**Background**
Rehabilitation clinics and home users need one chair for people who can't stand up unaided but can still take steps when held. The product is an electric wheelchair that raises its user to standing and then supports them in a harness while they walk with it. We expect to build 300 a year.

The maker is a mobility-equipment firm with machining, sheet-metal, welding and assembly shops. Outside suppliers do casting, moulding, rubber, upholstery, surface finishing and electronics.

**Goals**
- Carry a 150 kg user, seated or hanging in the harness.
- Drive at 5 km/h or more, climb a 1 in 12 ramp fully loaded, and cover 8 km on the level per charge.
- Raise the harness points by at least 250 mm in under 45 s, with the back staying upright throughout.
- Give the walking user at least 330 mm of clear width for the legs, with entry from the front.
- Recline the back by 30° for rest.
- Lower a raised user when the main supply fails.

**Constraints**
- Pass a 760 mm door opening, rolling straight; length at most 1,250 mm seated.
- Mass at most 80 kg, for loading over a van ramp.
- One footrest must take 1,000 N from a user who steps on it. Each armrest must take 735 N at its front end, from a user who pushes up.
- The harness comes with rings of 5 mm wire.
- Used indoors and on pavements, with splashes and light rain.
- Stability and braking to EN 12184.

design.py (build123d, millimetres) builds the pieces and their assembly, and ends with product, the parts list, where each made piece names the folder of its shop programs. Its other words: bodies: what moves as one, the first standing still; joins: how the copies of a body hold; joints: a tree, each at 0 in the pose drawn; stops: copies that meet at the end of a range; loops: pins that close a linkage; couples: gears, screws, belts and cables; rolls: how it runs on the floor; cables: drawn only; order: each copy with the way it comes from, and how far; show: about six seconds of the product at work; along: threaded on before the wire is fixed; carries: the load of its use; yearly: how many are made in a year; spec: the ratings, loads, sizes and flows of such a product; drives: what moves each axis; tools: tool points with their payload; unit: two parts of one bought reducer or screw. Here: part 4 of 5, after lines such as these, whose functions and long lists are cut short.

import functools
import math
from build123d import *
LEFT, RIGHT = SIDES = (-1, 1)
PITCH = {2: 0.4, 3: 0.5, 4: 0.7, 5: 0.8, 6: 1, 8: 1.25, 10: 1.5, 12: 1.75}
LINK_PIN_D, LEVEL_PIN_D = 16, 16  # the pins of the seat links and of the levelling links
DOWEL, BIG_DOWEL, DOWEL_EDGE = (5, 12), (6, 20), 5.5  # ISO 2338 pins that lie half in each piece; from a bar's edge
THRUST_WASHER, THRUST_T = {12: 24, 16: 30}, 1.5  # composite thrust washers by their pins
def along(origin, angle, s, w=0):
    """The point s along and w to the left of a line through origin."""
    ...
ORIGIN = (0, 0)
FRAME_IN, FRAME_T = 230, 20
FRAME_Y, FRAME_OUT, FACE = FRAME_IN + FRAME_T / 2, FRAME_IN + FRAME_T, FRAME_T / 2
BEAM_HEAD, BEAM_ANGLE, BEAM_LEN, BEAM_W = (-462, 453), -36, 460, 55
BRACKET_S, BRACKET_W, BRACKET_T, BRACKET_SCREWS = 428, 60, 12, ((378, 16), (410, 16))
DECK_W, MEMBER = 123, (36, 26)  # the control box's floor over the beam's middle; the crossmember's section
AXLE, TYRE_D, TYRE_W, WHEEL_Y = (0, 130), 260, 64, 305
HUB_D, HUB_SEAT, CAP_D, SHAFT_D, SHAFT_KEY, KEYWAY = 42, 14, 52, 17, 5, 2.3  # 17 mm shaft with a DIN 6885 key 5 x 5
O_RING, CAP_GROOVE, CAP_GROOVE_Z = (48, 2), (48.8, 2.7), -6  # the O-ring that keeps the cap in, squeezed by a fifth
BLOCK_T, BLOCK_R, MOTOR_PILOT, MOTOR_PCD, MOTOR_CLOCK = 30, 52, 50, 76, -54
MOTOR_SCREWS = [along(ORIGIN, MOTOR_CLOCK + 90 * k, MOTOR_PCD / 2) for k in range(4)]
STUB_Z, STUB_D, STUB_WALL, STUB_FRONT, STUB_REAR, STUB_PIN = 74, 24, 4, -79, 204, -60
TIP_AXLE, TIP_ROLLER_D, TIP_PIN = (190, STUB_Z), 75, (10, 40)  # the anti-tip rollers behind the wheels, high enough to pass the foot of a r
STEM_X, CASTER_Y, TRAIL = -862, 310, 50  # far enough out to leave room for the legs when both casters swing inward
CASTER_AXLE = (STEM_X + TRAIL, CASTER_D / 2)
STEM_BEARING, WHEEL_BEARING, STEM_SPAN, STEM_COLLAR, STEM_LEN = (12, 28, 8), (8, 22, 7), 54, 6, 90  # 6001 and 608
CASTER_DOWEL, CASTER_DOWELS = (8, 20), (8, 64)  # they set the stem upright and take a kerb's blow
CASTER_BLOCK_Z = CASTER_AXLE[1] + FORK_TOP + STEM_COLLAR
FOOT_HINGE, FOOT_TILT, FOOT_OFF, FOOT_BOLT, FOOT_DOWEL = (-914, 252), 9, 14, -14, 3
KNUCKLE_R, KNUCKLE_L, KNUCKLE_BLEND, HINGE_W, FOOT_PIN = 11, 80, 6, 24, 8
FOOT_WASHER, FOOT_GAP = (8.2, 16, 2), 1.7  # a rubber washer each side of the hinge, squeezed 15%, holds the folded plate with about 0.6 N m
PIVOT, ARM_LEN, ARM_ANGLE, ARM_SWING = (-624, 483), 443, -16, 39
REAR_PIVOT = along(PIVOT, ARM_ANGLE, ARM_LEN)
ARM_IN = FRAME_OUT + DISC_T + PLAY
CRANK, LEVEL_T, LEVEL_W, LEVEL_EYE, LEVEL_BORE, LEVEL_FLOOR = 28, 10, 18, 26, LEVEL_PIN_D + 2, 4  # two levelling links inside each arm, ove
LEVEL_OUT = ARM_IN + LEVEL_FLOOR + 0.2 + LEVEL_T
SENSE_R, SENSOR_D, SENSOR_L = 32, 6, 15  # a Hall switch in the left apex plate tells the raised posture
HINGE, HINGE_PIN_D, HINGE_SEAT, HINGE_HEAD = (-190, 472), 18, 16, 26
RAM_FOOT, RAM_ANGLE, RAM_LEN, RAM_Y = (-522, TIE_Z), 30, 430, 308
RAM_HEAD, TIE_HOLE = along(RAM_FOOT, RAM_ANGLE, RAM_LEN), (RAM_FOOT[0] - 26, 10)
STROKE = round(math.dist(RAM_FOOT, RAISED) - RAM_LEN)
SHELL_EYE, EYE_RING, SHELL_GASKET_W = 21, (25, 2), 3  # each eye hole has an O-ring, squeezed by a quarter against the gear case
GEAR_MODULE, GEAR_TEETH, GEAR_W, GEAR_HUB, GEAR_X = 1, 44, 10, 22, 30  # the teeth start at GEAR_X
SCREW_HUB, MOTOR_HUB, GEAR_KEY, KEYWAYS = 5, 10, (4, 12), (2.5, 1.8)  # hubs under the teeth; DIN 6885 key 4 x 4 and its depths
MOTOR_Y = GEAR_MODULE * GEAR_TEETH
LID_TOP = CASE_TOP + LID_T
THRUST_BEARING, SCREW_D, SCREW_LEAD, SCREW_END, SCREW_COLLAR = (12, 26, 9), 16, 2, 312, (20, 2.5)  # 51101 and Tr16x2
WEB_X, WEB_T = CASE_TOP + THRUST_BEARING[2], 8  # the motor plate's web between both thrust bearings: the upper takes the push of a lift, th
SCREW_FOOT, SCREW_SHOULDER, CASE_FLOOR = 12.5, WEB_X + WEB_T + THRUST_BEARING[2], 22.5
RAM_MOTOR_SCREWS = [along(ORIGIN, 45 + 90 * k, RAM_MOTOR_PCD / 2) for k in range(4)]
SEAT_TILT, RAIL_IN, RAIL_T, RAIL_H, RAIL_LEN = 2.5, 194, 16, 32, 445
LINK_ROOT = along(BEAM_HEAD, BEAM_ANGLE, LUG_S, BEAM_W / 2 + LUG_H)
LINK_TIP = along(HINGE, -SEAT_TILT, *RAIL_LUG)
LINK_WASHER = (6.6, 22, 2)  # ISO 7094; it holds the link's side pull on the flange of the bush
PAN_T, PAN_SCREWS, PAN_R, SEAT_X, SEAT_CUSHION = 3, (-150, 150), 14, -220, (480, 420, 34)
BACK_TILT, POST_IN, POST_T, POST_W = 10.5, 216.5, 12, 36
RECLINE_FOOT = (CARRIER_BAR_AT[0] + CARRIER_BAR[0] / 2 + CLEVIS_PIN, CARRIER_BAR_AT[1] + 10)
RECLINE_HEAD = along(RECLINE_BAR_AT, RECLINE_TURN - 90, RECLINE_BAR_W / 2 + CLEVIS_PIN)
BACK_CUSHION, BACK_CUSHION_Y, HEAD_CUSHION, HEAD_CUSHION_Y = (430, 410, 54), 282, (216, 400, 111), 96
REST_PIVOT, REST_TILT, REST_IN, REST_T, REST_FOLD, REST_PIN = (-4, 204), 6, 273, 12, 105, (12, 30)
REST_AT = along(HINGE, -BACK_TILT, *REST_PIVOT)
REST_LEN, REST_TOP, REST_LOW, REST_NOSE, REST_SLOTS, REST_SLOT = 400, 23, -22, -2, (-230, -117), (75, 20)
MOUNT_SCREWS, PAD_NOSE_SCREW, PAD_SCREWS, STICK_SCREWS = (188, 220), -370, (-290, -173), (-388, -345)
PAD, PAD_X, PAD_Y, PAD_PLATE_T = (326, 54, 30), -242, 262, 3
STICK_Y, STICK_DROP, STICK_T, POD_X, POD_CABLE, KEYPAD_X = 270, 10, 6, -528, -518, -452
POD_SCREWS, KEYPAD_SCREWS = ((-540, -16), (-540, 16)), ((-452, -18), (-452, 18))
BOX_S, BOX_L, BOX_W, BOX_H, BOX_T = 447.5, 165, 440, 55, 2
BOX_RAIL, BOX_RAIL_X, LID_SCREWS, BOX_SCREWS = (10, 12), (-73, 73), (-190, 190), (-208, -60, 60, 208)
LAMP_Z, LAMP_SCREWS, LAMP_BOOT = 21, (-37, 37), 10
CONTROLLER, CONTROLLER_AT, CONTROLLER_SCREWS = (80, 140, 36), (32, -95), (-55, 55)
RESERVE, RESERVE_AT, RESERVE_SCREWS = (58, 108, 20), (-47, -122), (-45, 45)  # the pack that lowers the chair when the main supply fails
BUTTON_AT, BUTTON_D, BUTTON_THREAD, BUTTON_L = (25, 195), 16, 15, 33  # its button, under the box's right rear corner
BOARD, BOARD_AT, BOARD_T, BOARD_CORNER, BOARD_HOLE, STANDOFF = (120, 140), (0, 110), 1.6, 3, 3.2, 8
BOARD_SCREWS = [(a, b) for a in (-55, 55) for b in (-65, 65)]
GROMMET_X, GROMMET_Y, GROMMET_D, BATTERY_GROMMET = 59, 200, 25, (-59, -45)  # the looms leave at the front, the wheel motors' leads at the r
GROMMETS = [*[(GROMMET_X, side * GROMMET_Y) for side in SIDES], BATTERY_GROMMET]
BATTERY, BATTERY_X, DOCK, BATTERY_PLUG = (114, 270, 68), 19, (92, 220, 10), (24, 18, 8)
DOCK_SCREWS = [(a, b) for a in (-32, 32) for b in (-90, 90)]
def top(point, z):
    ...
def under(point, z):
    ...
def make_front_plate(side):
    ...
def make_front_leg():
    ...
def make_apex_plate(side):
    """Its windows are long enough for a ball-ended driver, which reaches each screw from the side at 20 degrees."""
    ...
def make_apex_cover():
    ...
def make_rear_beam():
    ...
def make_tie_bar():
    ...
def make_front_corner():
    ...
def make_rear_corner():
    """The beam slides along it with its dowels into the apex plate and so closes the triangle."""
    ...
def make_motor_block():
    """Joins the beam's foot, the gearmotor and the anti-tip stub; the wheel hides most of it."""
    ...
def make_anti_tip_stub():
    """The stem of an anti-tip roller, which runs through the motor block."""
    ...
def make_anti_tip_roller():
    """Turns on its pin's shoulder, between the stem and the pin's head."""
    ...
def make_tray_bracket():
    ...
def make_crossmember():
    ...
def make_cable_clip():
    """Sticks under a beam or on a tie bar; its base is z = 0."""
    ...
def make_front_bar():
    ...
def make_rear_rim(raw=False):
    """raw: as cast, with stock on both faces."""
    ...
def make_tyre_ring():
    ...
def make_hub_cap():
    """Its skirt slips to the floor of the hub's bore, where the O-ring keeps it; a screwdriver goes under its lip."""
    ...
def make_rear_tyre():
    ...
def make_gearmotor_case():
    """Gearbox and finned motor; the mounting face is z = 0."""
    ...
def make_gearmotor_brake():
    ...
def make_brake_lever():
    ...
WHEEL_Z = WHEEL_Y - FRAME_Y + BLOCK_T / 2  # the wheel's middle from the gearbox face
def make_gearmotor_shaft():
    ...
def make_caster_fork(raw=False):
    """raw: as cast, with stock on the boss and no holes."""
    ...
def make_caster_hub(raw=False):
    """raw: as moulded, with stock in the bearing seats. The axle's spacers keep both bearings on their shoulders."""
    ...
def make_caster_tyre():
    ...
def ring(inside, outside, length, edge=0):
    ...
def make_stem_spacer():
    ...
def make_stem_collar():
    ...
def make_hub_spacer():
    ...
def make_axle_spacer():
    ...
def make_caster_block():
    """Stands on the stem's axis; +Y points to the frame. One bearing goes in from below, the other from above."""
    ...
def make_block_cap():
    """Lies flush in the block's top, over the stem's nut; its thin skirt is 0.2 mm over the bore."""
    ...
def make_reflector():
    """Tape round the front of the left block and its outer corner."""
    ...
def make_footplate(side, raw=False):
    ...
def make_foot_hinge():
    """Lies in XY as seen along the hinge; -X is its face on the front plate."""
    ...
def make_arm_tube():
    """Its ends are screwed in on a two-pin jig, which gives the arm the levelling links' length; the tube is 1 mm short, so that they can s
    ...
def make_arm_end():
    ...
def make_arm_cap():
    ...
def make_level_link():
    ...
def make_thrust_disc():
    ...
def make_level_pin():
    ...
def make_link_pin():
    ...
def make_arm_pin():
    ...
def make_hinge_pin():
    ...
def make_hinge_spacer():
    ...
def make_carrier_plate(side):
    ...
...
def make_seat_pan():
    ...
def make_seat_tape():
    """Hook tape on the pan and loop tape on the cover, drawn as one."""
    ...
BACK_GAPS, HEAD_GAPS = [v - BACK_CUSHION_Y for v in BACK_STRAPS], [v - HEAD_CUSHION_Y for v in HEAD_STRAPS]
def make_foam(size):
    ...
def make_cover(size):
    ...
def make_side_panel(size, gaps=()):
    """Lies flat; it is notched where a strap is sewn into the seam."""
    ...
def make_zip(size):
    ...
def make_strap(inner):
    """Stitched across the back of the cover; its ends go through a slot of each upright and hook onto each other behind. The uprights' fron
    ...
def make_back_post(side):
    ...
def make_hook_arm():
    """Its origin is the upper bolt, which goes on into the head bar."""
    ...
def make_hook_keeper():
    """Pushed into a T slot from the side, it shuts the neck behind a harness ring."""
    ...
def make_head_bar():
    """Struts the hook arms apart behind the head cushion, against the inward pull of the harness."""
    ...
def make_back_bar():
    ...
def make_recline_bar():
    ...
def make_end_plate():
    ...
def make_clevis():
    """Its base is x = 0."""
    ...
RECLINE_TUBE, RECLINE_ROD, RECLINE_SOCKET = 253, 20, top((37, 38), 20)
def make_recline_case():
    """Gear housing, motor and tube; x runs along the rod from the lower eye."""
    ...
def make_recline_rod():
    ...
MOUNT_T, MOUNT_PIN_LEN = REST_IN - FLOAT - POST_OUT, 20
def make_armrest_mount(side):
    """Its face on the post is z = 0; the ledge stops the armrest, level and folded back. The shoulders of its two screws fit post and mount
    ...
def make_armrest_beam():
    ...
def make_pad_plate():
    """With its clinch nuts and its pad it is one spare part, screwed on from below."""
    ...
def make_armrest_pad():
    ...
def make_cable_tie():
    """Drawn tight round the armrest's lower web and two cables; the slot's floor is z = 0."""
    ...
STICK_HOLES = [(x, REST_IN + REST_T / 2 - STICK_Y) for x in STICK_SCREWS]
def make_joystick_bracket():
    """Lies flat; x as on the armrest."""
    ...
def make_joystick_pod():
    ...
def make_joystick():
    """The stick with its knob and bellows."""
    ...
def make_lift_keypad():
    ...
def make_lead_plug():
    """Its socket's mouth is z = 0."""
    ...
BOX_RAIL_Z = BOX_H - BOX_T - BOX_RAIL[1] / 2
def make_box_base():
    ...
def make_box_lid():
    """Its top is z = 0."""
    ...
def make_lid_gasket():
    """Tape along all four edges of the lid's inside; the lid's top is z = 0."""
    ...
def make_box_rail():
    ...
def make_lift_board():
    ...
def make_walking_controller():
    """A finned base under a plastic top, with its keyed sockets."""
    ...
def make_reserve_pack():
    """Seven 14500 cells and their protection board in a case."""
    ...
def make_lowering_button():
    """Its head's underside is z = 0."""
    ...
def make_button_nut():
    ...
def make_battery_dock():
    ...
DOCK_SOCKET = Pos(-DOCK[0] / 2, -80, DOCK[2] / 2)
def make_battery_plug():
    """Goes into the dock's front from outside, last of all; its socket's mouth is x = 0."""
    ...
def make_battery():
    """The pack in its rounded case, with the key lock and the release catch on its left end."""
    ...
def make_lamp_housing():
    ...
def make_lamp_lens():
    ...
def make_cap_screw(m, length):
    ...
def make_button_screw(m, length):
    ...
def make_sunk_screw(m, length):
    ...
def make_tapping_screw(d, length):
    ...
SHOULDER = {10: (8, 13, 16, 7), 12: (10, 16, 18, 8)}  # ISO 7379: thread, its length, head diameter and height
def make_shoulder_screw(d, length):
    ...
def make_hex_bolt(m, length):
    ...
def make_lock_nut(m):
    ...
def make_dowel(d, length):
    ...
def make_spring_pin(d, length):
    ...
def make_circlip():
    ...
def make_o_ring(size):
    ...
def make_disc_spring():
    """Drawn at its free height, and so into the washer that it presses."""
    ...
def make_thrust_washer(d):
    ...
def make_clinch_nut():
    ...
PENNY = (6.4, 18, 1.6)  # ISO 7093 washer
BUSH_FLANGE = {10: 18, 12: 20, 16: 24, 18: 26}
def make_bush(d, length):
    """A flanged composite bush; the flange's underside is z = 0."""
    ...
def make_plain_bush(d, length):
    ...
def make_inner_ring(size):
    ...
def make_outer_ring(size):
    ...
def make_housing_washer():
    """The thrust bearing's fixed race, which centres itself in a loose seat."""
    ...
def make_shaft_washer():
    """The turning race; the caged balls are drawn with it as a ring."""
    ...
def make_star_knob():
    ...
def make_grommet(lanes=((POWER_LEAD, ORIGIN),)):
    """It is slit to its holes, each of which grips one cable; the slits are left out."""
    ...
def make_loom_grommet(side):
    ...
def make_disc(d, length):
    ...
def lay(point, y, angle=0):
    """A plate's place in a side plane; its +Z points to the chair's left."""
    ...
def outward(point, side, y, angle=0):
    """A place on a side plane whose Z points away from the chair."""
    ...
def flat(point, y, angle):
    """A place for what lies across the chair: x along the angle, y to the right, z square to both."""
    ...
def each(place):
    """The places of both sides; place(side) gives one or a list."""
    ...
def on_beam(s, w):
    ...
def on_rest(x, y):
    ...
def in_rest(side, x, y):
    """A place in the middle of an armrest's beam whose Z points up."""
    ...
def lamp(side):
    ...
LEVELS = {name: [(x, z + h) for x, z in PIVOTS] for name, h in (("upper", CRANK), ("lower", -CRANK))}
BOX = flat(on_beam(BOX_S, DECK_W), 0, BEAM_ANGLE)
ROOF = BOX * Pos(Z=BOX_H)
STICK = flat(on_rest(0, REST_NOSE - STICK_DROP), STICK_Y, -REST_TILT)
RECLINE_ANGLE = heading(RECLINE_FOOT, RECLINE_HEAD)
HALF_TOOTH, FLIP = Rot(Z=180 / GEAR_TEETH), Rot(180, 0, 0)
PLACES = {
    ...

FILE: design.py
    "Pad nose screw": each(lambda s: in_rest(s, PAD_NOSE_SCREW, REST_NOSE) * FLIP),
    "Armrest pad": each(lambda s: flat(on_rest(PAD_X, REST_TOP + PAD_PLATE_T), s * PAD_Y, -REST_TILT)),
    "Cable tie": [in_rest(RIGHT, x, -REST_SLOT[1] / 2) for x in REST_SLOTS],
    "Joystick bracket": [STICK],
    "Bracket spacer": [STICK * Pos(*p) for p in STICK_HOLES],
    "Spacer screw": [STICK * under(p, -STICK_T) for p in STICK_HOLES],
    "Joystick pod": [STICK * Pos(X=POD_X)],
    "Joystick": [STICK * Pos(X=POD_X)],
    "Lift keypad": [STICK * Pos(X=KEYPAD_X)],
    "Pod screw": [STICK * under(p, -STICK_T) for p in POD_SCREWS + KEYPAD_SCREWS],
    "Lead plug": [*[STICK * under((x, 0), 0) for x in (POD_CABLE, KEYPAD_X)], lay(RECLINE_FOOT, 0, RECLINE_ANGLE) * RECLINE_SOCKET],

    "Box base": [BOX],
    "Box screw": [BOX * top((BRACKET_S - BOX_S, y), BOX_T) for y in BOX_SCREWS],
    "Box rail": [lay(on_beam(BOX_S + x, DECK_W + BOX_RAIL_Z), 0, BEAM_ANGLE) for x in BOX_RAIL_X],
    "Box rail screw": each(lambda s: [outward(on_beam(BOX_S + x, DECK_W + BOX_RAIL_Z), s, BOX_W / 2) for x in BOX_RAIL_X]),
    "Box lid": [ROOF],
    "Lid gasket": [ROOF],
    "Lid screw": [ROOF * Pos(x, y) for x in BOX_RAIL_X for y in LID_SCREWS],
    "Grommet": [BOX * Pos(*p) for p in GROMMETS],
    "Left loom grommet": [BOX * Pos(-GROMMET_X, LEFT * GROMMET_Y)],
    "Right loom grommet": [BOX * Pos(-GROMMET_X, RIGHT * GROMMET_Y)],
    "Walking controller": [BOX * Pos(*CONTROLLER_AT, BOX_T)],
    "Controller screw": [BOX * under((CONTROLLER_AT[0], CONTROLLER_AT[1] + y), 0) for y in CONTROLLER_SCREWS],
    "Reserve pack": [BOX * Pos(*RESERVE_AT, BOX_T)],
    "Reserve screw": [BOX * under(along(RESERVE_AT, 90, y), 0) for y in RESERVE_SCREWS],
    "Lowering button": [BOX * under(BUTTON_AT, 0)],
    "Button nut": [BOX * top(BUTTON_AT, BOX_T)],
    "Standoff": [BOX * Pos(*along(BOARD_AT, 0, *p)) for p in BOARD_SCREWS],
    "Lift board": [BOX * Pos(*BOARD_AT, STANDOFF)],
    "Board screw": [BOX * Pos(*along(BOARD_AT, 0, *p), STANDOFF + BOARD_T) for p in BOARD_SCREWS],
    "Lamp housing": each(lamp),
    "Lamp lens": each(lamp),
    "Lamp screw": each(lambda s: [lamp(s) * Pos(x, 0, 4) for x in LAMP_SCREWS]),
    "Lamp nut": each(lambda s: [lamp(s) * under((x, 0), -BOX_T) for x in LAMP_SCREWS]),
    "Battery dock": [ROOF * Pos(X=BATTERY_X)],
    "Dock screw": [ROOF * Pos(X=BATTERY_X) * under(p, -BOX_T) for p in DOCK_SCREWS],
    "Battery": [ROOF * Pos(BATTERY_X, 0, DOCK[2])],
    "Battery plug": [ROOF * Pos(X=BATTERY_X) * DOCK_SOCKET],
}


def copies(name, piece):
    return [place * piece for place in PLACES[name]]


if __name__ == "__main__":
    assembly = Compound(children=[
        *copies("Left front plate", make_front_plate(LEFT)),  # Left front plate
        *copies("Right front plate", make_front_plate(RIGHT)),  # Right front plate
        *copies("Front leg", make_front_leg()),  # Front leg
        *copies("Left apex plate", make_apex_plate(LEFT)),  # Left apex plate
        *copies("Right apex plate", make_apex_plate(RIGHT)),  # Right apex plate
        *copies("Apex cover", make_apex_cover()),  # Apex cover
        *copies("Rear beam", make_rear_beam()),  # Rear beam
        *copies("Tie bar", make_tie_bar()),  # Tie bar
        *copies("Front corner", make_front_corner()),  # Front corner
        *copies("Rear corner", make_rear_corner()),  # Rear corner
        *copies("Motor block", make_motor_block()),  # Motor block
        *copies("Anti-tip stub", make_anti_tip_stub()),  # Anti-tip stub
        *copies("Anti-tip roller", make_anti_tip_roller()),  # Anti-tip roller
        *copies("Roller pin", make_shoulder_screw(*TIP_PIN)),  # Roller pin
        *copies("Roller nut", make_lock_nut(8)),  # Roller nut
        *copies("Tray bracket", make_tray_bracket()),  # Tray bracket
        *copies("Crossmember", make_crossmember()),  # Crossmember
        *copies("Front bar", make_front_bar()),  # Front bar
        *copies("Star knob", make_star_knob()),  # Star knob
        *copies("Leg screw", make_cap_screw(6, 25)),  # Leg screw
        *copies("Beam screw", make_cap_screw(6, 25)),  # Beam screw
        *copies("Beam foot screw", make_cap_screw(8, 30)),  # Beam foot screw
        *copies("Leg dowel", make_dowel(*DOWEL)),  # Leg dowel
        *copies("Tie dowel", make_dowel(*DOWEL)),  # Tie dowel
        *copies("Beam dowel", make_dowel(*DOWEL)),  # Beam dowel
        *copies("Lug dowel", make_dowel(*DOWEL)),  # Lug dowel
        *copies("Bracket dowel", make_dowel(*BIG_DOWEL)),  # Bracket dowel
        *copies("Member dowel", make_dowel(*BIG_DOWEL)),  # Member dowel
        *copies("Tie screw", make_cap_screw(5, 16)),  # Tie screw
        *copies("Corner screw", make_cap_screw(5, 16)),  # Corner screw
        *copies("Cover screw", make_button_screw(3, 8)),  # Cover screw
        *copies("Hall switch", make_disc(SENSOR_D, SENSOR_L)),  # Hall switch
        *copies("Cable clip", make_cable_clip()),  # Cable clip
        *copies("Tie bar clip", make_cable_clip()),  # Tie bar clip
        *copies("Stub pin", make_spring_pin(6, BLOCK_T)),  # Stub pin
        *copies("Bracket screw", make_button_screw(6, 25)),  # Bracket screw
        *copies("Member screw", make_button_screw(5, 25)),  # Member screw
        *copies("Gearmotor case", make_gearmotor_case()),  # Gearmotor case
        *copies("Gearmotor brake", make_gearmotor_brake()),  # Gearmotor brake
        *copies("Brake lever", make_brake_lever()),  # Brake lever
        *copies("Gearmotor shaft", make_gearmotor_shaft()),  # Gearmotor shaft
        *copies("Gearmotor screw", make_button_screw(8, 45)),  # Gearmotor screw
        *copies("Rear rim", make_rear_rim()),  # Rear rim
        *copies("Rear tyre", make_rear_tyre()),  # Rear tyre
        *copies("Tyre ring", make_tyre_ring()),  # Tyre ring
        *copies("Ring screw", make_button_screw(5, 12)),  # Ring screw
        *copies("Wheel washer", ring(13, 24, 2.5)),  # Wheel washer
        *copies("Wheel nut", make_lock_nut(12)),  # Wheel nut
        *copies("Hub cap", make_hub_cap()),  # Hub cap
        *copies("Cap O-ring", make_o_ring(O_RING)),  # Cap O-ring
        *copies("Caster block", make_caster_block()),  # Caster block
        *copies("Block screw", make_cap_screw(8, 25)),  # Block screw
        *copies("Block dowel", make_dowel(*CASTER_DOWEL)),  # Block dowel
        *copies("Reflector", make_reflector()),  # Reflector
        *copies("Block cap", make_block_cap()),  # Block cap
        *copies("Caster fork", make_caster_fork()),  # Caster fork
        *copies("Stem bearing inner ring", make_inner_ring(STEM_BEARING)),  # Stem bearing inner ring
        *copies("Stem bearing outer ring", make_outer_ring(STEM_BEARING)),  # Stem bearing outer ring
        *copies("Stem spacer", make_stem_spacer()),  # Stem spacer
        *copies("Stem collar", make_stem_collar()),  # Stem collar
        *copies("Caster stem", make_shoulder_screw(12, STEM_LEN)),  # Caster stem

        *copies("Stem nut", make_lock_nut(10)),  # Stem nut
        *copies("Caster hub", make_caster_hub()),  # Caster hub
        *copies("Caster tyre", make_caster_tyre()),  # Caster tyre
        *copies("Caster bearing inner ring", make_inner_ring(WHEEL_BEARING)),  # Caster bearing inner ring
        *copies("Caster bearing outer ring", make_outer_ring(WHEEL_BEARING)),  # Caster bearing outer ring
        *copies("Hub spacer", make_hub_spacer()),  # Hub spacer
        *copies("Axle spacer", make_axle_spacer()),  # Axle spacer
        *copies("Caster axle", make_hex_bolt(8, 85)),  # Caster axle
        *copies("Axle nut", make_lock_nut(8)),  # Axle nut
        *copies("Left footplate", make_footplate(LEFT)),  # Left footplate
        *copies("Right footplate", make_footplate(RIGHT)),  # Right footplate
        *copies("Foot hinge", make_foot_hinge()),  # Foot hinge
        *copies("Foot pin", make_dowel(FOOT_PIN, KNUCKLE_L)),  # Foot pin
        *copies("Foot washer", ring(*FOOT_WASHER)),  # Foot washer
        *copies("Foot dowel", make_dowel(*DOWEL)),  # Foot dowel
        *copies("Foot screw", make_cap_screw(8, 25)),  # Foot screw
        *copies("Arm tube", make_arm_tube()),  # Arm tube
        *copies("Arm end", make_arm_end()),  # Arm end
        *copies("Arm cap", make_arm_cap()),  # Arm cap
        *copies("Arm cap screw", make_button_screw(4, 10)),  # Arm cap screw
        *copies("Tongue screw", make_button_screw(5, 12)),  # Tongue screw
        *copies("Arm bush", make_bush(16, 17)),  # Arm bush
        *copies("Magnet", make_disc(6, 3)),  # Magnet
        *copies("Thrust disc", make_thrust_disc()),  # Thrust disc
        *copies("Arm pin", make_arm_pin()),  # Arm pin
        *copies("Arm pin screw", make_sunk_screw(8, 25)),  # Arm pin screw
        *copies("Level link", make_level_link()),  # Level link
        *copies("Level bush", make_plain_bush(LEVEL_PIN_D, LEVEL_T)),  # Level bush
        *copies("Level pin", make_level_pin()),  # Level pin
        *copies("Level circlip", make_circlip()),  # Level circlip
        *copies("Left carrier plate", make_carrier_plate(LEFT)),  # Left carrier plate
        *copies("Right carrier plate", make_carrier_plate(RIGHT)),  # Right carrier plate
        *copies("Carrier guard", make_carrier_guard()),  # Carrier guard
        *copies("Carrier bar", make_carrier_bar()),  # Carrier bar
        *copies("Carrier screw", make_button_screw(8, 45)),  # Carrier screw
        *copies("Hinge pin", make_hinge_pin()),  # Hinge pin
        *copies("Hinge screw", make_button_screw(6, 16)),  # Hinge screw
        *copies("Hinge spacer", make_hinge_spacer()),  # Hinge spacer
        *copies("Ram foot pin", make_ram_foot_pin()),  # Ram foot pin
        *copies("Foot pin screw", make_button_screw(8, 20)),  # Foot pin screw
        *copies("Ram washer", ring(*PENNY)),  # Ram washer
        *copies("Ram washer screw", make_button_screw(6, 12)),  # Ram washer screw
        *copies("Ram head pin", make_ram_head_pin()),  # Ram head pin
        *copies("Head pin screw", make_sunk_screw(8, 20)),  # Head pin screw
        *copies("Gear case", make_gear_case()),  # Gear case
        *copies("Case bush", make_bush(16, 12)),  # Case bush
        *copies("Thrust bearing race", make_housing_washer()),  # Thrust bearing race
        *copies("Thrust bearing washer", make_shaft_washer()),  # Thrust bearing washer
        *copies("Motor plate", make_motor_plate()),  # Motor plate
        *copies("Case screw", make_cap_screw(4, 16)),  # Case screw
        *copies("Screw bush", make_plain_bush(THRUST_BEARING[0], WEB_T)),  # Screw bush
        *copies("Lead screw", make_lead_screw()),  # Lead screw
        *copies("Stop pin", make_spring_pin(4, 24)),  # Stop pin
        *copies("Lead nut", make_lead_nut()),  # Lead nut
        *copies("Screw gear", make_screw_gear()),  # Screw gear
        *copies("Gear key", make_gear_key()),  # Gear key
        *copies("Screw nut", make_lock_nut(10)),  # Screw nut
        *copies("Spur gear", make_spur_gear()),  # Spur gear
        *copies("Gear pin", make_spring_pin(GEAR_PIN, 20)),  # Gear pin
        *copies("Ram motor", make_ram_motor()),  # Ram motor
        *copies("Ram motor shaft", make_ram_motor_shaft()),  # Ram motor shaft
        *copies("Ram motor screw", make_cap_screw(4, 12)),  # Ram motor screw
        *copies("Outer tube", make_outer_tube()),  # Outer tube
        *copies("Tube screw", make_button_screw(4, 12)),  # Tube screw
        *copies("Tube wiper", make_tube_wiper()),  # Tube wiper
        *copies("Wiper lip", make_wiper_lip()),  # Wiper lip
        *copies("Inner tube", make_inner_tube()),  # Inner tube
        *copies("Nut pin", make_spring_pin(4, 18)),  # Nut pin
        *copies("Ram cap", make_ram_cap()),  # Ram cap
        *copies("Cap pin", make_spring_pin(4, 18)),  # Cap pin
        *copies("Cap bush", make_bush(16, 17)),  # Cap bush
        *copies("Keeper pin", make_spring_pin(4, 30)),  # Keeper pin
        *copies("Ram shell top", make_ram_shell(True)),  # Ram shell top
        *copies("Ram shell base", make_ram_shell(False)),  # Ram shell base
        *copies("Shell screw", make_tapping_screw(2.9, 13)),  # Shell screw
        *copies("Shell gasket", make_shell_gasket()),  # Shell gasket
        *copies("Mouth tape", make_mouth_tape()),  # Mouth tape
        *copies("Eye O-ring", make_o_ring(EYE_RING)),  # Eye O-ring
        *copies("Lead sleeve", make_lead_sleeve()),  # Lead sleeve
        *copies("Switch block", make_switch_block()),  # Switch block
        *copies("End switch", make_end_switch()),  # End switch
        *copies("Switch screw", make_cap_screw(2, 10)),  # Switch screw
        *copies("Left seat rail", make_seat_rail(LEFT)),  # Left seat rail
        *copies("Right seat rail", make_seat_rail(RIGHT)),  # Right seat rail
        *copies("Rail bush", make_bush(HINGE_PIN_D, RAIL_T + 1)),  # Rail bush
        *copies("Nose bush", make_bush(LINK_PIN_D, RAIL_T + 1)),  # Nose bush
        *copies("Seat bar", make_seat_bar()),  # Seat bar
        *copies("Rail screw", make_sunk_screw(6, 30)),  # Rail screw
        *copies("Seat pan", make_seat_pan()),  # Seat pan
        *copies("Pan screw", make_button_screw(4, 10)),  # Pan screw
        *copies("Seat tape", make_seat_tape()),  # Seat tape
        *copies("Seat foam", make_foam(SEAT_CUSHION)),  # Seat foam
        *copies("Seat cover", make_cover(SEAT_CUSHION)),  # Seat cover
        *copies("Seat panel", make_side_panel(SEAT_CUSHION)),  # Seat panel
        *copies("Seat zip", make_zip(SEAT_CUSHION)),  # Seat zip
        *copies("Seat link", make_seat_link()),  # Seat link
        *copies("Link pin", make_link_pin()),  # Link pin
        *copies("Link thrust washer", make_thrust_washer(LINK_PIN_D)),  # Link thrust washer
        *copies("Link washer", ring(*LINK_WASHER)),  # Link washer
        *copies("Link screw", make_button_screw(6, 12)),  # Link screw
        *copies("Seat lug", make_seat_lug()),  # Seat lug
        *copies("Lug bush", make_bush(LINK_PIN_D, RAIL_T + 1)),  # Lug bush
        *copies("Lug screw", make_cap_screw(6, 20)),  # Lug screw
        *copies("Left back post", make_back_post(LEFT)),  # Left back post
        *copies("Right back post", make_back_post(RIGHT)),  # Right back post
        *copies("Post bush", make_bush(HINGE_PIN_D, POST_T)),  # Post bush
        *copies("Back bar", make_back_bar()),  # Back bar
        *copies("Post screw", make_button_screw(6, 25)),  # Post screw
        *copies("Hook arm", make_hook_arm()),  # Hook arm
        *copies("Hook keeper", make_hook_keeper()),  # Hook keeper
        *copies("Hook screw", make_button_screw(8, 25)),  # Hook screw
        *copies("Head bar", make_head_bar()),  # Head bar
        *copies("Head bar screw", make_button_screw(8, 40)),  # Head bar screw
        *copies("Recline bar", make_recline_bar()),  # Recline bar
        *copies("Recline bar screw", make_sunk_screw(8, 25)),  # Recline bar screw
        *copies("Recline dowel", make_dowel(*BIG_DOWEL)),  # Recline dowel
        *copies("End plate", make_end_plate()),  # End plate
        *copies("End plate screw", make_button_screw(3, 10)),  # End plate screw
        *copies("Clevis", make_clevis()),  # Clevis
        *copies("Lower clevis screw", make_cap_screw(6, 40)),  # Lower clevis screw
        *copies("Upper clevis screw", make_cap_screw(6, 40)),  # Upper clevis screw
        *copies("Clevis pin", make_shoulder_screw(10, 40)),  # Clevis pin
        *copies("Clevis nut", make_lock_nut(8)),  # Clevis nut
        *copies("Recline actuator case", make_recline_case()),  # Recline actuator case
        *copies("Recline actuator rod", make_recline_rod()),  # Recline actuator rod
        *copies("Back foam", make_foam(BACK_CUSHION)),  # Back foam
        *copies("Back cover", make_cover(BACK_CUSHION)),  # Back cover
        *copies("Back panel", make_side_panel(BACK_CUSHION, BACK_GAPS)),  # Back panel
        *copies("Back zip", make_zip(BACK_CUSHION)),  # Back zip
        *copies("Back strap", make_strap(POST_IN)),  # Back strap
        *copies("Head foam", make_foam(HEAD_CUSHION)),  # Head foam
        *copies("Head cover", make_cover(HEAD_CUSHION)),  # Head cover
        *copies("Head panel", make_side_panel(HEAD_CUSHION, HEAD_GAPS)),  # Head panel
        *copies("Head zip", make_zip(HEAD_CUSHION)),  # Head zip
        *copies("Head strap", make_strap(POST_IN - POST_T)),  # Head strap
        *copies("Left armrest mount", make_armrest_mount(LEFT)),  # Left armrest mount
        *copies("Right armrest mount", make_armrest_mount(RIGHT)),  # Right armrest mount
        *copies("Mount screw", make_shoulder_screw(10, MOUNT_PIN_LEN)),  # Mount screw
        *copies("Armrest beam", make_armrest_beam()),  # Armrest beam
        *copies("Armrest bush", make_bush(REST_PIN[0], REST_T)),  # Armrest bush
        *copies("Armrest pin", make_shoulder_screw(*REST_PIN)),  # Armrest pin
        *copies("Armrest washer", make_disc_spring()),  # Armrest washer
        *copies("Armrest thrust washer", make_thrust_washer(REST_PIN[0])),  # Armrest thrust washer
        *copies("Pad plate", make_pad_plate()),  # Pad plate
        *copies("Pad nut", make_clinch_nut()),  # Pad nut
        *copies("Pad screw", make_cap_screw(4, 50)),  # Pad screw
        *copies("Pad nose screw", make_button_screw(4, 30)),  # Pad nose screw
        *copies("Armrest pad", make_armrest_pad()),  # Armrest pad
        *copies("Cable tie", make_cable_tie()),  # Cable tie
        *copies("Joystick bracket", make_joystick_bracket()),  # Joystick bracket
        *copies("Bracket spacer", ring(4.3, 8, STICK_DROP)),  # Bracket spacer
        *copies("Spacer screw", make_button_screw(4, 25)),  # Spacer screw
        *copies("Joystick pod", make_joystick_pod()),  # Joystick pod
        *copies("Joystick", make_joystick()),  # Joystick
        *copies("Lift keypad", make_lift_keypad()),  # Lift keypad
        *copies("Pod screw", make_button_screw(4, 12)),  # Pod screw
        *copies("Lead plug", make_lead_plug()),  # Lead plug
        *copies("Box base", make_box_base()),  # Box base
        *copies("Box screw", make_button_screw(5, 12)),  # Box screw
        *copies("Box rail", make_box_rail()),  # Box rail
        *copies("Box rail screw", make_button_screw(4, 10)),  # Box rail screw
        *copies("Box lid", make_box_lid()),  # Box lid
        *copies("Lid gasket", make_lid_gasket()),  # Lid gasket
        *copies("Lid screw", make_button_screw(4, 10)),  # Lid screw
        *copies("Grommet", make_grommet()),  # Grommet
        *copies("Left loom grommet", make_loom_grommet(LEFT)),  # Left loom grommet
        *copies("Right loom grommet", make_loom_grommet(RIGHT)),  # Right loom grommet
        *copies("Walking controller", make_walking_controller()),  # Walking controller
        *copies("Controller screw", make_button_screw(4, 8)),  # Controller screw
        *copies("Reserve pack", make_reserve_pack()),  # Reserve pack
        *copies("Reserve screw", make_button_screw(4, 8)),  # Reserve screw
        *copies("Lowering button", make_lowering_button()),  # Lowering button
        *copies("Button nut", make_button_nut()),  # Button nut
        *copies("Standoff", ring(3, 4.2, STANDOFF)),  # Standoff
        *copies("Lift board", make_lift_board()),  # Lift board
        *copies("Board screw", make_button_screw(3, 6)),  # Board screw
        *copies("Lamp housing", make_lamp_housing()),  # Lamp housing
        *copies("Lamp lens", make_lamp_lens()),  # Lamp lens
        *copies("Lamp screw", make_button_screw(4, 12)),  # Lamp screw
        *copies("Lamp nut", make_lock_nut(4)),  # Lamp nut
        *copies("Battery dock", make_battery_dock()),  # Battery dock
        *copies("Dock screw", make_button_screw(4, 8)),  # Dock screw
        *copies("Battery", make_battery()),  # Battery
        *copies("Battery plug", make_battery_plug()),  # Battery plug
    ])


# The product

ALLOY, STRONG, SHEET = "aluminium 6061-T6", "aluminium 7075-T6", "aluminium 5052-H32"
DARK, GREY, SILVER, BLACK = (f"{colour} anodised aluminium" for colour in ("#58595b", "#85868f", "#e4e5e8", "#242528"))
PAINT, PLASTIC, ZINC = "#1c1d1f paint", "#1f1f22 plastic", "zinc steel"
HAND = {LEFT: "left", RIGHT: "right"}
ACROSS = [0, -1, 0]  # turns x toward z
REARWARD, UPWARD = [1, 0, 0], [0, 0, 1]


def made(material, finish, *names, **more):
    return {n: {"folder": n.lower().replace(" ", "_").replace("-", "_"), "material": material, "finish": finish, **more} for n in names}


def bought(what, *names, **more):
    return {n: {"bought": what, **more} for n in names}


def bright(what, *names):
    return bought(what, *names, finish=ZINC)


def thread(m, start, end, male=False, pitch=None):
    return {"male": male, "d": m, "pitch": pitch or PITCH[m], "from": list(start), "to": list(end)}


def bush(d, length, *names):
    return bought(f"flanged composite bush {d} x {d + 2} x {length}, flange {BUSH_FLANGE[d]}", *names, material="steel", finish="steel")


def plain_bush(d, length, *names):
    return bought(f"wrapped composite bush {d} x {d + 2} x {length}", *names, material="steel", finish="steel")


def thrust_washer(d, *names):
    return bought(f"composite thrust washer {d} x {THRUST_WASHER[d]} x {THRUST_T}", *names, material="steel", finish="steel")


def spring_pin(d, length, *names, finish="blackened steel"):
    return bought(f"slotted spring pin ISO 8752 {d} x {length}, heavy duty", *names, material="spring steel", finish=finish)


def shoulder_screw(d, length, *names):
    m, run = SHOULDER[d][:2]
    return bought(f"shoulder screw {d} x {length}, M{m}, ISO 7379, 12.9", *names, material="steel", finish="steel", threads=[thread(m, (0, 0, -3), (0, 0, -run), True)])


GEARMOTOR = "wheelchair gear motor 24 V 250 W, 32:1, 125 rpm, with 24 V 6.7 W spring brake and release lever"
RAM_MOTOR = "planetary gear motor 42 mm, 24 V 90 W, 160 rpm, 5.4 N m, with Hall encoder"
LEAD_SCREW = "lead screw Tr16x2, self-locking, with bronze nut"  # its supplier machines the journal and the nut to drawing, and the thread is drawn plain
THRUST = "axial ball bearing 51101, 12 x 26 x 9, 10.4 kN"
RECLINER = "linear actuator 24 V 3500 N 4 A, stroke 80, with end switches and position potentiometer"
JOYSTICK = "wheelchair joystick module 24 V with Hall stick, power and stop button, horn and charging socket"
BATTERY_PACK = "lithium battery pack 24 V 12 Ah with protection board, thermistor, 40 A fuse and locking dock"
LAMP = "LED side marker lamp 24 V 1 W"

PIECES = {
    **made(ALLOY, DARK, "Left front plate", "Right front plate", "Front leg", "Rear beam", "Tie bar", "Front corner", "Rear corner", "Motor block",
           "Tray bracket", "Crossmember", "Front bar", "Caster block", "Seat bar", "Seat link", "Seat lug", "Hinge spacer", "End plate"),
    **made(ALLOY, GREY, "Left back post", "Right back post", "Back bar", "Head bar", "Hook arm", "Recline bar", "Left armrest mount", "Right armrest mount", "Armrest beam"),
    **made(ALLOY, BLACK, "Foot hinge", "Arm end", "Carrier guard", "Carrier bar", "Clevis", "Ram cap", "Pad plate"),
    **made(STRONG, DARK, "Left apex plate", "Right apex plate"),  # these four hold the overhung pins that the seat's toggle loads
    **made(STRONG, BLACK, "Left carrier plate", "Right carrier plate"),
    **made(STRONG, DARK, "Left seat rail", "Right seat rail"),  # for a user on the seat's front edge
    **made(ALLOY, SILVER, "Anti-tip stub", "Hub cap", "Arm tube", "Outer tube", "Inner tube"),
    **made(ALLOY, "aluminium", "Gear case", "Motor plate", "Box rail", "Stem spacer", "Hub spacer"),
    **made(SHEET, BLACK, "Apex cover", "Arm cap", "Seat pan", "Tyre ring"),
    **made(SHEET, PAINT, "Box base", "Box lid"),
    **made("aluminium A356", "polished aluminium", "Rear rim", inside=PAINT),  # painted black; its face is turned bright and lacquered
    **made("aluminium A356", PAINT, "Caster fork"),
    **made("alloy steel 42CrMo4", ZINC, "Arm pin", "Hinge pin", "Ram foot pin", "Ram head pin"),
    **made("alloy steel 42CrMo4", "blackened steel", "Level pin", "Link pin"),
    **made("free-cutting steel 11SMnPb30", ZINC, "Stem collar", "Axle spacer"),
    **made("structural steel S355", ZINC, "Level link"),
    **made("structural steel S355", PAINT, "Joystick bracket"),
    **made("steel C45", "steel", "Spur gear", "Screw gear"),
    **made("acetal (POM)", PLASTIC, "Thrust disc", "Anti-tip roller"),
    **made("phenolic laminate", PLASTIC, "Tube wiper"),
    **made("PA6-GF30", PLASTIC, "Left footplate", "Right footplate", "Caster hub"),
    **made("ABS", PLASTIC, "Ram shell top", "Ram shell base"),
    **made("foam", "#d9d2b8 foam", "Seat foam", "Back foam", "Head foam"),
    **made("foam", "#232326 foam", "Armrest pad"),
    **made("fabric", "#202024 fabric", "Seat cover", "Back cover", "Head cover", "Seat panel", "Back panel", "Head panel"),
    **made("rubber EPDM", "black rubber", "Hook keeper"),
    **made("FR4", "green", "Lift board"),
    **made(ALLOY, "aluminium", "Switch block"),
    **made("rubber NBR", "black rubber", "Wiper lip"),
    **made("foam", "#1c1c1e foam", "Shell gasket"),

    # Every screw that goes into a tapped hole has a thread-locking patch, which its name leaves out
    **bright("ISO4762 M2x10", "Switch screw"),
    **bright("ISO4762 M4x12", "Ram motor screw"),
    **bright("ISO4762 M4x16", "Case screw"),
    **bright("ISO4762 M4x50", "Pad screw"),
    **bright("ISO4762 M5x16", "Tie screw", "Corner screw"),
    **bright("ISO4762 M6x20", "Lug screw"),
    **bright("ISO4762 M6x25", "Leg screw", "Beam screw"),
    **bright("ISO4762 M6x40", "Lower clevis screw", "Upper clevis screw"),
    **bright("ISO4762 M8x25", "Block screw", "Foot screw"),
    **bright("ISO4762 M8x30", "Beam foot screw"),
    **bright("ISO7380 M3x6", "Board screw"),
    **bright("ISO7380 M3x8", "Cover screw"),
    **bright("ISO7380 M3x10", "End plate screw"),
    **bright("ISO7380 M4x8", "Controller screw", "Reserve screw", "Dock screw"),
    **bought("ISO7380 M4x10", "Arm cap screw"),
    **bright("ISO7380 M4x10", "Pan screw", "Box rail screw", "Lid screw"),
    **bright("ISO7380 M4x12", "Tube screw", "Lamp screw", "Pod screw"),
    **bright("ISO7380 M4x25", "Spacer screw"),
    **bright("ISO7380 M4x30", "Pad nose screw"),
    **bright("ISO7380 M5x12", "Tongue screw", "Box screw", "Ring screw"),
    **bright("ISO7380 M5x25", "Member screw"),
    **bright("ISO7380 M6x12", "Ram washer screw", "Link screw"),
    **bright("ISO7380 M6x16", "Hinge screw"),
    **bright("ISO7380 M6x25", "Bracket screw", "Post screw"),
    **bright("ISO7380 M8x20", "Foot pin screw"),
    **bright("ISO7380 M8x25", "Hook screw"),
    **bright("ISO7380 M8x40", "Head bar screw"),
    **bright("ISO7380 M8x45", "Gearmotor screw", "Carrier screw"),
    **bright("ISO10642 M6x30", "Rail screw"),
    **bright("ISO10642 M8x20", "Head pin screw"),
    **bright("ISO10642 M8x25", "Arm pin screw", "Recline bar screw"),
    **bought("ISO4017 M8x85", "Caster axle"),
    **bought("TAPPING 2.9x13", "Shell screw", finish="blackened steel"),
    **bought("ISO10511 M4", "Lamp nut"),
    **bought("ISO7040 M8", "Axle nut", "Clevis nut", "Roller nut"),
    **bought("ISO7040 M10", "Stem nut", "Screw nut"),
    **bought("ISO7040 M12", "Wheel nut"),
    **bought("ISO7089 M12", "Wheel washer"),
    **bought("EPDM washer 8.2 x 16 x 2, 50 Shore A", "Foot washer", material="rubber EPDM", finish="black rubber"),
    **bought("disc spring DIN 2093 C, 25 x 12.2 x 0.7, 600 N", "Armrest washer", material="stainless spring steel 301", finish="steel", flexible=True),
    **bought("CLINCH M4", "Pad nut"),
    **bought("ORING 48x2", "Cap O-ring"),
    **bought("ORING 25x2", "Eye O-ring"),
    **bought("ISO2338 5x12", "Foot dowel", "Leg dowel", "Tie dowel", "Beam dowel", "Lug dowel"),
    **bought("ISO2338 6x20", "Bracket dowel", "Member dowel", "Recline dowel"),
    **bought("ISO2338 8x20", "Block dowel"),
    **bought("STANDOFF M3x8", "Standoff"),
    **bought("MAGNET 6x3", "Magnet"),
    **bought("BEARING 6001", "Stem bearing inner ring", "Stem bearing outer ring"),
    **bought("BEARING 608", "Caster bearing inner ring", "Caster bearing outer ring"),
    **bought(THRUST, "Thrust bearing race", "Thrust bearing washer", material="steel", finish="steel"),
    **bought("large or penny washer ISO7093 M6, 18 x 1.6, zinc steel", "Ram washer", material="steel", finish=ZINC),
    **bought("extra large washer ISO7094 M6, 22 x 2, zinc steel", "Link washer", material="steel", finish=ZINC),
    **bought("hardened dowel pin 8 m6 x 80, steel, ISO 8734", "Foot pin", material="bearing steel 100Cr6", finish="steel"),
    **bought("shaft circlip DIN 471 16 x 1, groove 15.2 x 1.1", "Level circlip", material="spring steel", finish="blackened steel"),
    **bought("parallel key DIN6885 A 4 x 4 x 12", "Gear key", material="steel C45", finish="steel"),
    **spring_pin(3, 20, "Gear pin"),
    **spring_pin(4, 18, "Nut pin", "Cap pin"),
    **spring_pin(4, 24, "Stop pin"),
    **spring_pin(4, 30, "Keeper pin", finish=ZINC),
    **spring_pin(6, 30, "Stub pin"),
    **bought("aluminium round spacer M4 x 10, plain, outside 8", "Bracket spacer", material="aluminium", finish=BLACK),
    **bought("split sealing grommet 25 for 2 mm sheet, IP54, one cable", "Grommet", material="rubber", finish="black rubber", flexible=True),
    **bought("split sealing grommet 25 for 2 mm sheet, IP54, for cables of 6, 5 and 3", "Left loom grommet", material="rubber", finish="black rubber", flexible=True),
    **bought("split sealing grommet 25 for 2 mm sheet, IP54, for cables of 6, 4 and 4", "Right loom grommet", material="rubber", finish="black rubber", flexible=True),
    **bought("six-core lead 6 mm, 2 x 1 mm2 for 10 A and 4 x 0.14 mm2, with moulded angled strain relief", "Lead sleeve", material="rubber", finish="black rubber"),
    **bought("self-adhesive EPDM sponge tape 5 x 1.5", "Lid gasket", "Mouth tape", material="foam", finish="#1c1c1e foam", flexible=True),
    **bought("flush plastic cap for a 28 mm bore", "Block cap", material="HDPE", finish="#58595b plastic", flexible=True),
    **bought("self-adhesive cable clip 20 x 14, nylon", "Cable clip", "Tie bar clip", material="PA6", finish=PLASTIC),
    **bought("cable tie 3.6 x 140, nylon, 180 N", "Cable tie", material="PA6", finish=PLASTIC, flexible=True),
    **bought("six-lobe star knob 32 with M6x30 stud", "Star knob", finish=PLASTIC, grams=18, threads=[thread(6, (0, 0, 0), (0, 0, -30), True)]),
    **bush(REST_PIN[0], REST_T, "Armrest bush"),
    **bush(LINK_PIN_D, RAIL_T + 1, "Nose bush", "Lug bush"),
    **bush(HINGE_PIN_D, RAIL_T + 1, "Rail bush"),
    **bush(HINGE_PIN_D, POST_T, "Post bush"),
    **bush(16, 12, "Case bush"),
    **bush(16, 17, "Arm bush", "Cap bush"),
    **plain_bush(LEVEL_PIN_D, LEVEL_T, "Level bush"),
    **plain_bush(THRUST_BEARING[0], WEB_T, "Screw bush"),
    **thrust_washer(LINK_PIN_D, "Link thrust washer"),
    **thrust_washer(REST_PIN[0], "Armrest thrust washer"),
    **shoulder_screw(*REST_PIN, "Armrest pin"),
    **shoulder_screw(10, MOUNT_PIN_LEN, "Mount screw"),
    **shoulder_screw(10, 40, "Clevis pin", "Roller pin"),
    **shoulder_screw(12, STEM_LEN, "Caster stem"),

    **bought("solid PU tyre 260 x 64", "Rear tyre", material="rubber", finish="black rubber", grams=900),
    **bought("solid PU tyre 180 x 48", "Caster tyre", material="rubber", finish="black rubber", grams=420),
    **bought(GEARMOTOR, "Gearmotor case", finish="#8d9094 paint", grams=2600, threads=[thread(8, (*p, 0), (*p, -18)) for p in MOTOR_SCREWS]),
    **bought(GEARMOTOR, "Gearmotor brake", finish=PLASTIC, grams=520),
    **bought(GEARMOTOR, "Brake lever", finish="#d0201c plastic", grams=15),
    **bought(GEARMOTOR, "Gearmotor shaft", material="steel", finish="steel", grams=380, threads=[thread(12, (0, 0, WHEEL_Z + HUB_SEAT - 1), (0, 0, WHEEL_Z + HUB_SEAT + 19), True)]),
    **bought(RAM_MOTOR, "Ram motor", finish="steel", grams=620, threads=[thread(4, (*p, 0), (*p, -8)) for p in RAM_MOTOR_SCREWS]),
    **bought(RAM_MOTOR, "Ram motor shaft", material="steel", finish="steel", grams=35),
    **bought(LEAD_SCREW, "Lead screw", material="steel", finish="steel", grams=380, threads=[thread(10, (0, 0, GEAR_X - SCREW_HUB + 1), (0, 0, SCREW_FOOT), True)]),
    **bought(LEAD_SCREW, "Lead nut", material="bronze", finish="bronze", grams=290),
    **bought("sealed roller microswitch 20 x 10, IP67, 2 A, with leads", "End switch", finish=PLASTIC, grams=2),
    **bought("panel push button 16 mm, momentary, raised, 3 A, IP65", "Lowering button", finish="steel", grams=16, threads=[thread(BUTTON_D, (0, 0, 0), (0, 0, -BUTTON_THREAD), True, 1)]),
    **bought("panel nut M16 x 1, 18 across flats", "Button nut", material="brass", finish="nickel", threads=[thread(BUTTON_D, (0, 0, 0), (0, 0, 3), pitch=1)]),
    **bought("keyed round push-in plug 8 mm, five poles, 24 V 4 A", "Lead plug", finish=PLASTIC, grams=3),
    **bought("keyed two-pole plug 24 V 40 A", "Battery plug", finish=PLASTIC, grams=8),
    **bought("Hall switch 6 mm, 5 to 24 V, NPN", "Hall switch", finish=PLASTIC, grams=3),
    **bought(RECLINER, "Recline actuator case", finish=SILVER, grams=1000),
    **bought(RECLINER, "Recline actuator rod", finish="chrome", grams=200),
    **bought(JOYSTICK, "Joystick pod", finish=PLASTIC, grams=380, threads=[thread(4, (x - POD_X, y, 0), (x - POD_X, y, 9)) for x, y in POD_SCREWS]),
    **bought(JOYSTICK, "Joystick", finish="black rubber", grams=30),
    **bought("hold-to-run keypad 24 V, four keys for lift and recline", "Lift keypad", finish=PLASTIC, grams=70, threads=[thread(4, (x - KEYPAD_X, y, 0), (x - KEYPAD_X, y, 9)) for x, y in KEYPAD_SCREWS]),
    **bought("wheelchair drive controller 24 V 50 A, two motors, two brakes, lights", "Walking controller", finish=PLASTIC, grams=480, threads=[thread(4, (0, y, 0), (0, y, 8)) for y in CONTROLLER_SCREWS]),
    **bought(BATTERY_PACK, "Battery", finish=PLASTIC, grams=2600),
    **bought(BATTERY_PACK, "Battery dock", finish=PLASTIC, grams=220, threads=[thread(4, (*p, 0), (*p, 8)) for p in DOCK_SCREWS]),
    **bought("lithium reserve pack 24 V 1 Ah, 10 A, with protection board and thermistor", "Reserve pack", finish=PLASTIC, grams=190, threads=[thread(4, (0, y, 0), (0, y, 8)) for y in RESERVE_SCREWS]),
    **bought(LAMP, "Lamp housing", finish=PLASTIC, grams=16),
    **bought(LAMP, "Lamp lens", finish="#ee1c14 plastic", grams=2),
    **bought("self-adhesive reflective tape 28 wide", "Reflector", finish="#d8dc1c plastic", grams=2),
    **bought("hook-and-loop cinch strap 42 x 1100", "Back strap", "Head strap", material="fabric", finish="#1c1c1e fabric", grams=40, flexible=True),
    **bought("hook-and-loop tape 50 wide, self-adhesive hooks and sew-on loops", "Seat tape", material="fabric", finish="#1c1c1e fabric", grams=10, flexible=True),
    **bought("nylon coil zip no. 5, by the metre", "Seat zip", "Back zip", "Head zip", material="fabric", finish="#1c1c1e fabric", grams=8, flexible=True),
}


def of(side, *names):
    """The copies of these pieces on one side, or on both if side is None."""
    found = []
    for name in names:
        numbered = [f"{name}-{k + 1}" for k in range(len(PLACES[name]))]
        half = len(numbered) // 2
        found += numbered if side is None or not half else numbered[:half] if side == LEFT else numbered[half:]
    return found


def one(side, name, k=0):
    return of(side, name)[k]


def own(side, name):
    """The copy of a handed piece."""
    return f"{HAND[side].title()} {name}-1"


def both(rule):
    return [item for side in SIDES for item in rule(side, HAND[side])]


def xyz(point, y=0):
    return [point[0], y, point[1]]


def toward(angle):
    return xyz(along(ORIGIN, angle, 1))


FRONT, REAR = 0, 1


def at_end(side, end, *names):
    """The copies at one arm's front or rear pivot."""
    return [copy for name in names for copy in of(side, name)[end::2]]


REAR_ENDS = both(lambda s, n: at_end(s, REAR, "Thrust disc", "Arm pin", "Arm pin screw", "Level pin", "Level circlip"))
HAND_PLUGS, RECLINE_PLUG = ["Lead plug-1", "Lead plug-2"], "Lead plug-3"

BODIES = {
    "frame": [],
    **dict(both(lambda s, n: [
        (f"{n} wheel", of(s, "Gearmotor shaft", "Rear rim", "Rear tyre", "Tyre ring", "Ring screw", "Wheel washer", "Wheel nut", "Hub cap", "Cap O-ring")),
        (f"{n} fork", of(s, "Caster fork", "Caster stem", "Stem nut", "Stem collar", "Stem spacer", "Stem bearing inner ring", "Caster bearing inner ring", "Hub spacer", "Axle spacer", "Caster axle", "Axle nut")),
        (f"{n} caster", of(s, "Caster hub", "Caster tyre", "Caster bearing outer ring")),
        (f"{n} roller", of(s, "Anti-tip roller")),
        (f"{n} footplate", [own(s, "footplate")]),
        (f"{n} arm", of(s, "Arm tube", "Arm end", "Arm cap", "Arm cap screw", "Tongue screw", "Arm bush") + (["Magnet-1"] if s == LEFT else [])),
        *[(f"{n} {level} link", [one(s, "Level link", k), *of(s, "Level bush")[2 * k:2 * k + 2]]) for k, level in enumerate(LEVELS)],
        (f"{n} ram", of(s, "Gear case", "Case bush", "Thrust bearing race", "Motor plate", "Case screw", "Screw bush", "Ram motor", "Ram motor screw", "Outer tube", "Tube screw",
                        "Tube wiper", "Wiper lip", "Ram shell top", "Ram shell base", "Shell screw", "Shell gasket", "Mouth tape", "Eye O-ring", "Lead sleeve", "Switch block", "End switch", "Switch screw")),
        (f"{n} rod", of(s, "Lead nut", "Inner tube", "Nut pin", "Ram cap", "Cap pin", "Cap bush", "Keeper pin")),
        (f"{n} screw", of(s, "Lead screw", "Stop pin", "Thrust bearing washer", "Screw gear", "Gear key", "Screw nut")),
        (f"{n} lift motor", of(s, "Ram motor shaft", "Spur gear", "Gear pin")),
        (f"{n} seat link", of(s, "Seat link", "Link pin", "Link thrust washer", "Link washer", "Link screw")),
        (f"{n} armrest", of(s, "Armrest beam", "Armrest bush", "Armrest thrust washer", "Pad plate", "Pad nut", "Pad screw", "Pad nose screw", "Armrest pad")
         + (of(None, "Cable tie", "Joystick bracket", "Bracket spacer", "Spacer screw", "Joystick pod", "Joystick", "Lift keypad", "Pod screw") + HAND_PLUGS if s == RIGHT else [])),
    ])),
    "carrier": [*of(None, "Left carrier plate", "Right carrier plate", "Carrier guard", "Carrier bar", "Carrier screw", "Hinge pin", "Hinge screw", "Hinge spacer", "Ram head pin", "Head pin screw",
                    "Lower clevis screw"), *REAR_ENDS, "Clevis-1", "Clevis pin-1", "Clevis nut-1"],

    "seat": of(None, "Left seat rail", "Right seat rail", "Rail bush", "Nose bush", "Seat bar", "Rail screw", "Seat pan", "Pan screw", "Seat tape", "Seat foam", "Seat cover", "Seat panel", "Seat zip"),
    "back": [*of(None, "Left back post", "Right back post", "Post bush", "Back bar", "Post screw", "Hook arm", "Hook keeper", "Hook screw", "Head bar", "Head bar screw", "Recline bar",
                 "Recline bar screw", "Recline dowel", "End plate", "End plate screw", "Upper clevis screw", "Back foam", "Back cover", "Back panel", "Back zip", "Back strap", "Head foam", "Head cover", "Head panel",
                 "Head zip", "Head strap", "Left armrest mount", "Right armrest mount", "Mount screw", "Armrest pin", "Armrest washer"), "Clevis-2", "Clevis pin-2", "Clevis nut-2"],
    "recline case": ["Recline actuator case-1", RECLINE_PLUG],
    "recline rod": ["Recline actuator rod-1"],
}


def pairs(how, first, second, side=None):
    """Joins each copy of the first piece to the copy of the second that it belongs to."""
    a, b = of(side, first), of(side, second)
    return [[name, b[k * len(b) // len(a)], how] for k, name in enumerate(a)]


JOINS = [
    *pairs("press", "Rear tyre", "Rear rim"), *pairs("press", "Cap O-ring", "Hub cap"), *pairs("press", "Cap O-ring", "Rear rim"), *pairs("press", "Caster tyre", "Caster hub"),
    *pairs("press", "Stem bearing outer ring", "Caster block"), *pairs("press", "Block cap", "Caster block"), *pairs("press", "Caster bearing outer ring", "Caster hub"),
    *pairs("press", "Foot pin", "Foot hinge"), *pairs("press", "Foot dowel", "Foot hinge"), *pairs("glue", "Reflector", "Caster block"),
    *pairs("press", "Arm bush", "Arm end"), *pairs("press", "Level bush", "Level link"), *pairs("press", "Case bush", "Gear case"), *pairs("press", "Cap bush", "Ram cap"),
    *pairs("press", "Link pin", "Seat link"), *pairs("press", "Lug bush", "Seat lug"), *pairs("press", "Armrest bush", "Armrest beam"),
    *pairs("press", "Leg dowel", "Front leg"), *pairs("press", "Tie dowel", "Tie bar"), *pairs("press", "Member dowel", "Crossmember"),
    *pairs("press", "Block dowel", "Caster block"), *pairs("press", "Recline dowel", "Recline bar"),
    *[join for name in ("Beam dowel", "Lug dowel", "Bracket dowel") for join in pairs("press", name, "Rear beam")],
    *pairs("press", "Screw bush", "Motor plate"), *pairs("press", "Hook keeper", "Hook arm"), *pairs("press", "Pad nut", "Pad plate"),
    *pairs("glue", "Wiper lip", "Tube wiper"), *pairs("glue", "Shell gasket", "Ram shell base"), *pairs("glue", "Mouth tape", "Outer tube"),
    ["Hall switch-1", own(LEFT, "apex plate"), "glue"], ["Magnet-1", one(LEFT, "Arm end"), "glue"], *pairs("press", "Battery plug", "Battery dock"),
    *[[plug, f"{unit}-1", "press"] for plug, unit in zip(of(None, "Lead plug"), ("Joystick pod", "Lift keypad", "Recline actuator case"))],
    *pairs("snap", "Level circlip", "Level pin"), *pairs("press", "Stop pin", "Lead screw"),
    *pairs("press", "Gear pin", "Spur gear"), *pairs("press", "Nut pin", "Inner tube"), *pairs("press", "Cap pin", "Inner tube"), *pairs("press", "Keeper pin", "Ram cap"),
    *pairs("press", "Stub pin", "Motor block"), *pairs("glue", "Tube wiper", "Outer tube"), *pairs("glue", "Cable clip", "Rear beam"), *pairs("glue", "Tie bar clip", "Tie bar"),
    *[[tie, one(RIGHT, "Armrest beam"), "tie"] for tie in of(None, "Cable tie")],
    *both(lambda s, n: [
        *[[pin, own(s, name), "press"] for end, name in ((FRONT, "apex plate"), (REAR, "carrier plate")) for pin in at_end(s, end, "Level pin")],
        *[[bush, own(s, "seat rail"), "press"] for bush in of(s, "Rail bush", "Nose bush")],
        [one(s, "Post bush"), own(s, "back post"), "press"]]),
    *pairs("glue", "Armrest pad", "Pad plate"), *pairs("glue", "Seat tape", "Seat pan"), *pairs("sew", "Seat tape", "Seat cover"),
    *[join for cushion in ("Seat", "Back", "Head") for name in ("panel", "zip") for join in pairs("sew", f"{cushion} {name}", f"{cushion} cover")],
    *both(lambda s, n: [[strap, upright, "tie"] for name, upright in (("Back strap", own(s, "back post")), ("Head strap", one(s, "Hook arm"))) for strap in of(None, name)]),
    *pairs("sew", "Back strap", "Back cover"), *pairs("sew", "Head strap", "Head cover"),
    *pairs("press", "Standoff", "Box base"), *pairs("glue", "Lid gasket", "Box lid"),
    *[[grommet, "Box base-1", "snap"] for grommet in of(None, "Grommet", "Left loom grommet", "Right loom grommet")],
]


def hinge(name, on, moves, point, y=0, axis=ACROSS, **more):
    return {"name": name, "type": "hinge", "on": on, "moves": moves, "at": xyz(point, y), "axis": axis, **more}


FOOT_FOLD, RECLINE_TRAVEL = 108, [-72, 8]

JOINTS = [
    *both(lambda s, n: [
        hinge(f"{n} drive", "frame", f"{n} wheel", AXLE, s * WHEEL_Y),
        hinge(f"{n} roller", "frame", f"{n} roller", TIP_AXLE, s * (FRAME_Y + STUB_D / 2)),
        hinge(f"{n} swivel", "frame", f"{n} fork", (STEM_X, CASTER_BLOCK_Z), s * CASTER_Y, UPWARD),
        hinge(f"{n} caster", f"{n} fork", f"{n} caster", CASTER_AXLE, s * CASTER_Y),
        hinge(f"{n} footplate", "frame", f"{n} footplate", FOOT_HINGE, s * (FRAME_IN - FOOT_OFF), toward(-FOOT_TILT if s == LEFT else 180 - FOOT_TILT), range=[0, FOOT_FOLD],
              holds_by=[one(s, "Foot washer"), own(s, "footplate")]),
        hinge(f"{n} arm", "frame", f"{n} arm", PIVOT, s * ARM_IN, range=[0, ARM_SWING]),
        *[hinge(f"{n} {level} link", "frame", f"{n} {level} link", ends[FRONT], s * LEVEL_OUT, range=[0, ARM_SWING]) for level, ends in LEVELS.items()],
        hinge(f"{n} ram", "frame", f"{n} ram", RAM_FOOT, s * RAM_Y, range=[0, 26]),
        {"name": f"{n} lift", "type": "slide", "on": f"{n} ram", "moves": f"{n} rod", "at": xyz(RAM_HEAD, s * RAM_Y), "axis": toward(RAM_ANGLE), "range": [0, STROKE]},
        hinge(f"{n} screw", f"{n} ram", f"{n} screw", along(RAM_FOOT, RAM_ANGLE, WEB_X + WEB_T / 2), s * RAM_Y, toward(RAM_ANGLE)),
        hinge(f"{n} lift motor", f"{n} ram", f"{n} lift motor", along(RAM_FOOT, RAM_ANGLE, LID_TOP, MOTOR_Y), s * RAM_Y, toward(RAM_ANGLE)),
        hinge(f"{n} seat link", "frame", f"{n} seat link", LINK_ROOT, s * FRAME_IN),
    ]),
    hinge("carrier", "left arm", "carrier", REAR_PIVOT, LEFT * ARM_IN, range=[-ARM_SWING, 0]),
    hinge("seat", "carrier", "seat", HINGE, range=[0, 88]),
    hinge("back", "carrier", "back", HINGE, range=[-35, 4.5]),
    hinge("recline case", "carrier", "recline case", RECLINE_FOOT),
    {"name": "recline", "type": "slide", "on": "recline case", "moves": "recline rod", "at": xyz(RECLINE_HEAD), "axis": toward(RECLINE_ANGLE), "range": RECLINE_TRAVEL},
    *both(lambda s, n: [hinge(f"{n} armrest", "back", f"{n} armrest", REST_AT, s * REST_IN, [0, 1, 0], range=[0, REST_FOLD], holds_by=of(s, "Armrest washer", "Armrest thrust washer"))]),
]


def loop(first, second, point, y=0):
    return {"between": [first, second], "at": xyz(point, y), "axis": ACROSS}


LOOPS = [
    loop("right arm", "carrier", REAR_PIVOT, RIGHT * ARM_IN),
    loop("recline rod", "back", RECLINE_HEAD),
    *both(lambda s, n: [loop(f"{n} {level} link", "carrier", ends[REAR], s * LEVEL_OUT) for level, ends in LEVELS.items()]),
    *both(lambda s, n: [loop(f"{n} rod", "carrier", RAM_HEAD, s * RAM_Y), loop(f"{n} seat link", "seat", LINK_TIP, s * RAIL_IN)]),
]


def place_of(copy):
    name, k = copy.rsplit("-", 1)
    return PLACES[name][int(k) - 1]


def axis_of(copy, local=(0, 0, 1)):
    return [round(v, 6) for v in Plane(place_of(copy)).from_local_coords(local) - place_of(copy).position]


def put(names, travel, way=None, local=(0, 0, 1)):
    """One step for each direction: the given one, or each copy's own axis."""
    steps = {}
    for copy in [names] if isinstance(names, str) else names:
        steps.setdefault(tuple(way or axis_of(copy, local)), []).append(copy)
    return [{"put": some, "from": list(d), "travel": travel} for d, some in steps.items()]


def singly(names, travel, way=None, local=(0, 0, 1)):
    return [step for copy in names for step in put(copy, travel, way, local)]


def windowed(names, length):
    """Screws that are laid into a window from its nearer side, and then driven through the access hole behind them or, in the apex plates, with a ball-ended driver."""
    aside = lambda y: math.copysign(30, y * (abs(y) - FRAME_Y + 1))
    return [{"put": [copy], "path": [[length * v for v in axis_of(copy)], [0, aside(place_of(copy).position.Y), 0]]} for copy in names]


def group(name, first, *steps):
    return {"group": name, "steps": [{"put": [first]}, *[step for some in steps for step in some]]}


BACKWARD, BOX_UP = (0, 0, -1), toward(BEAM_ANGLE + 90)
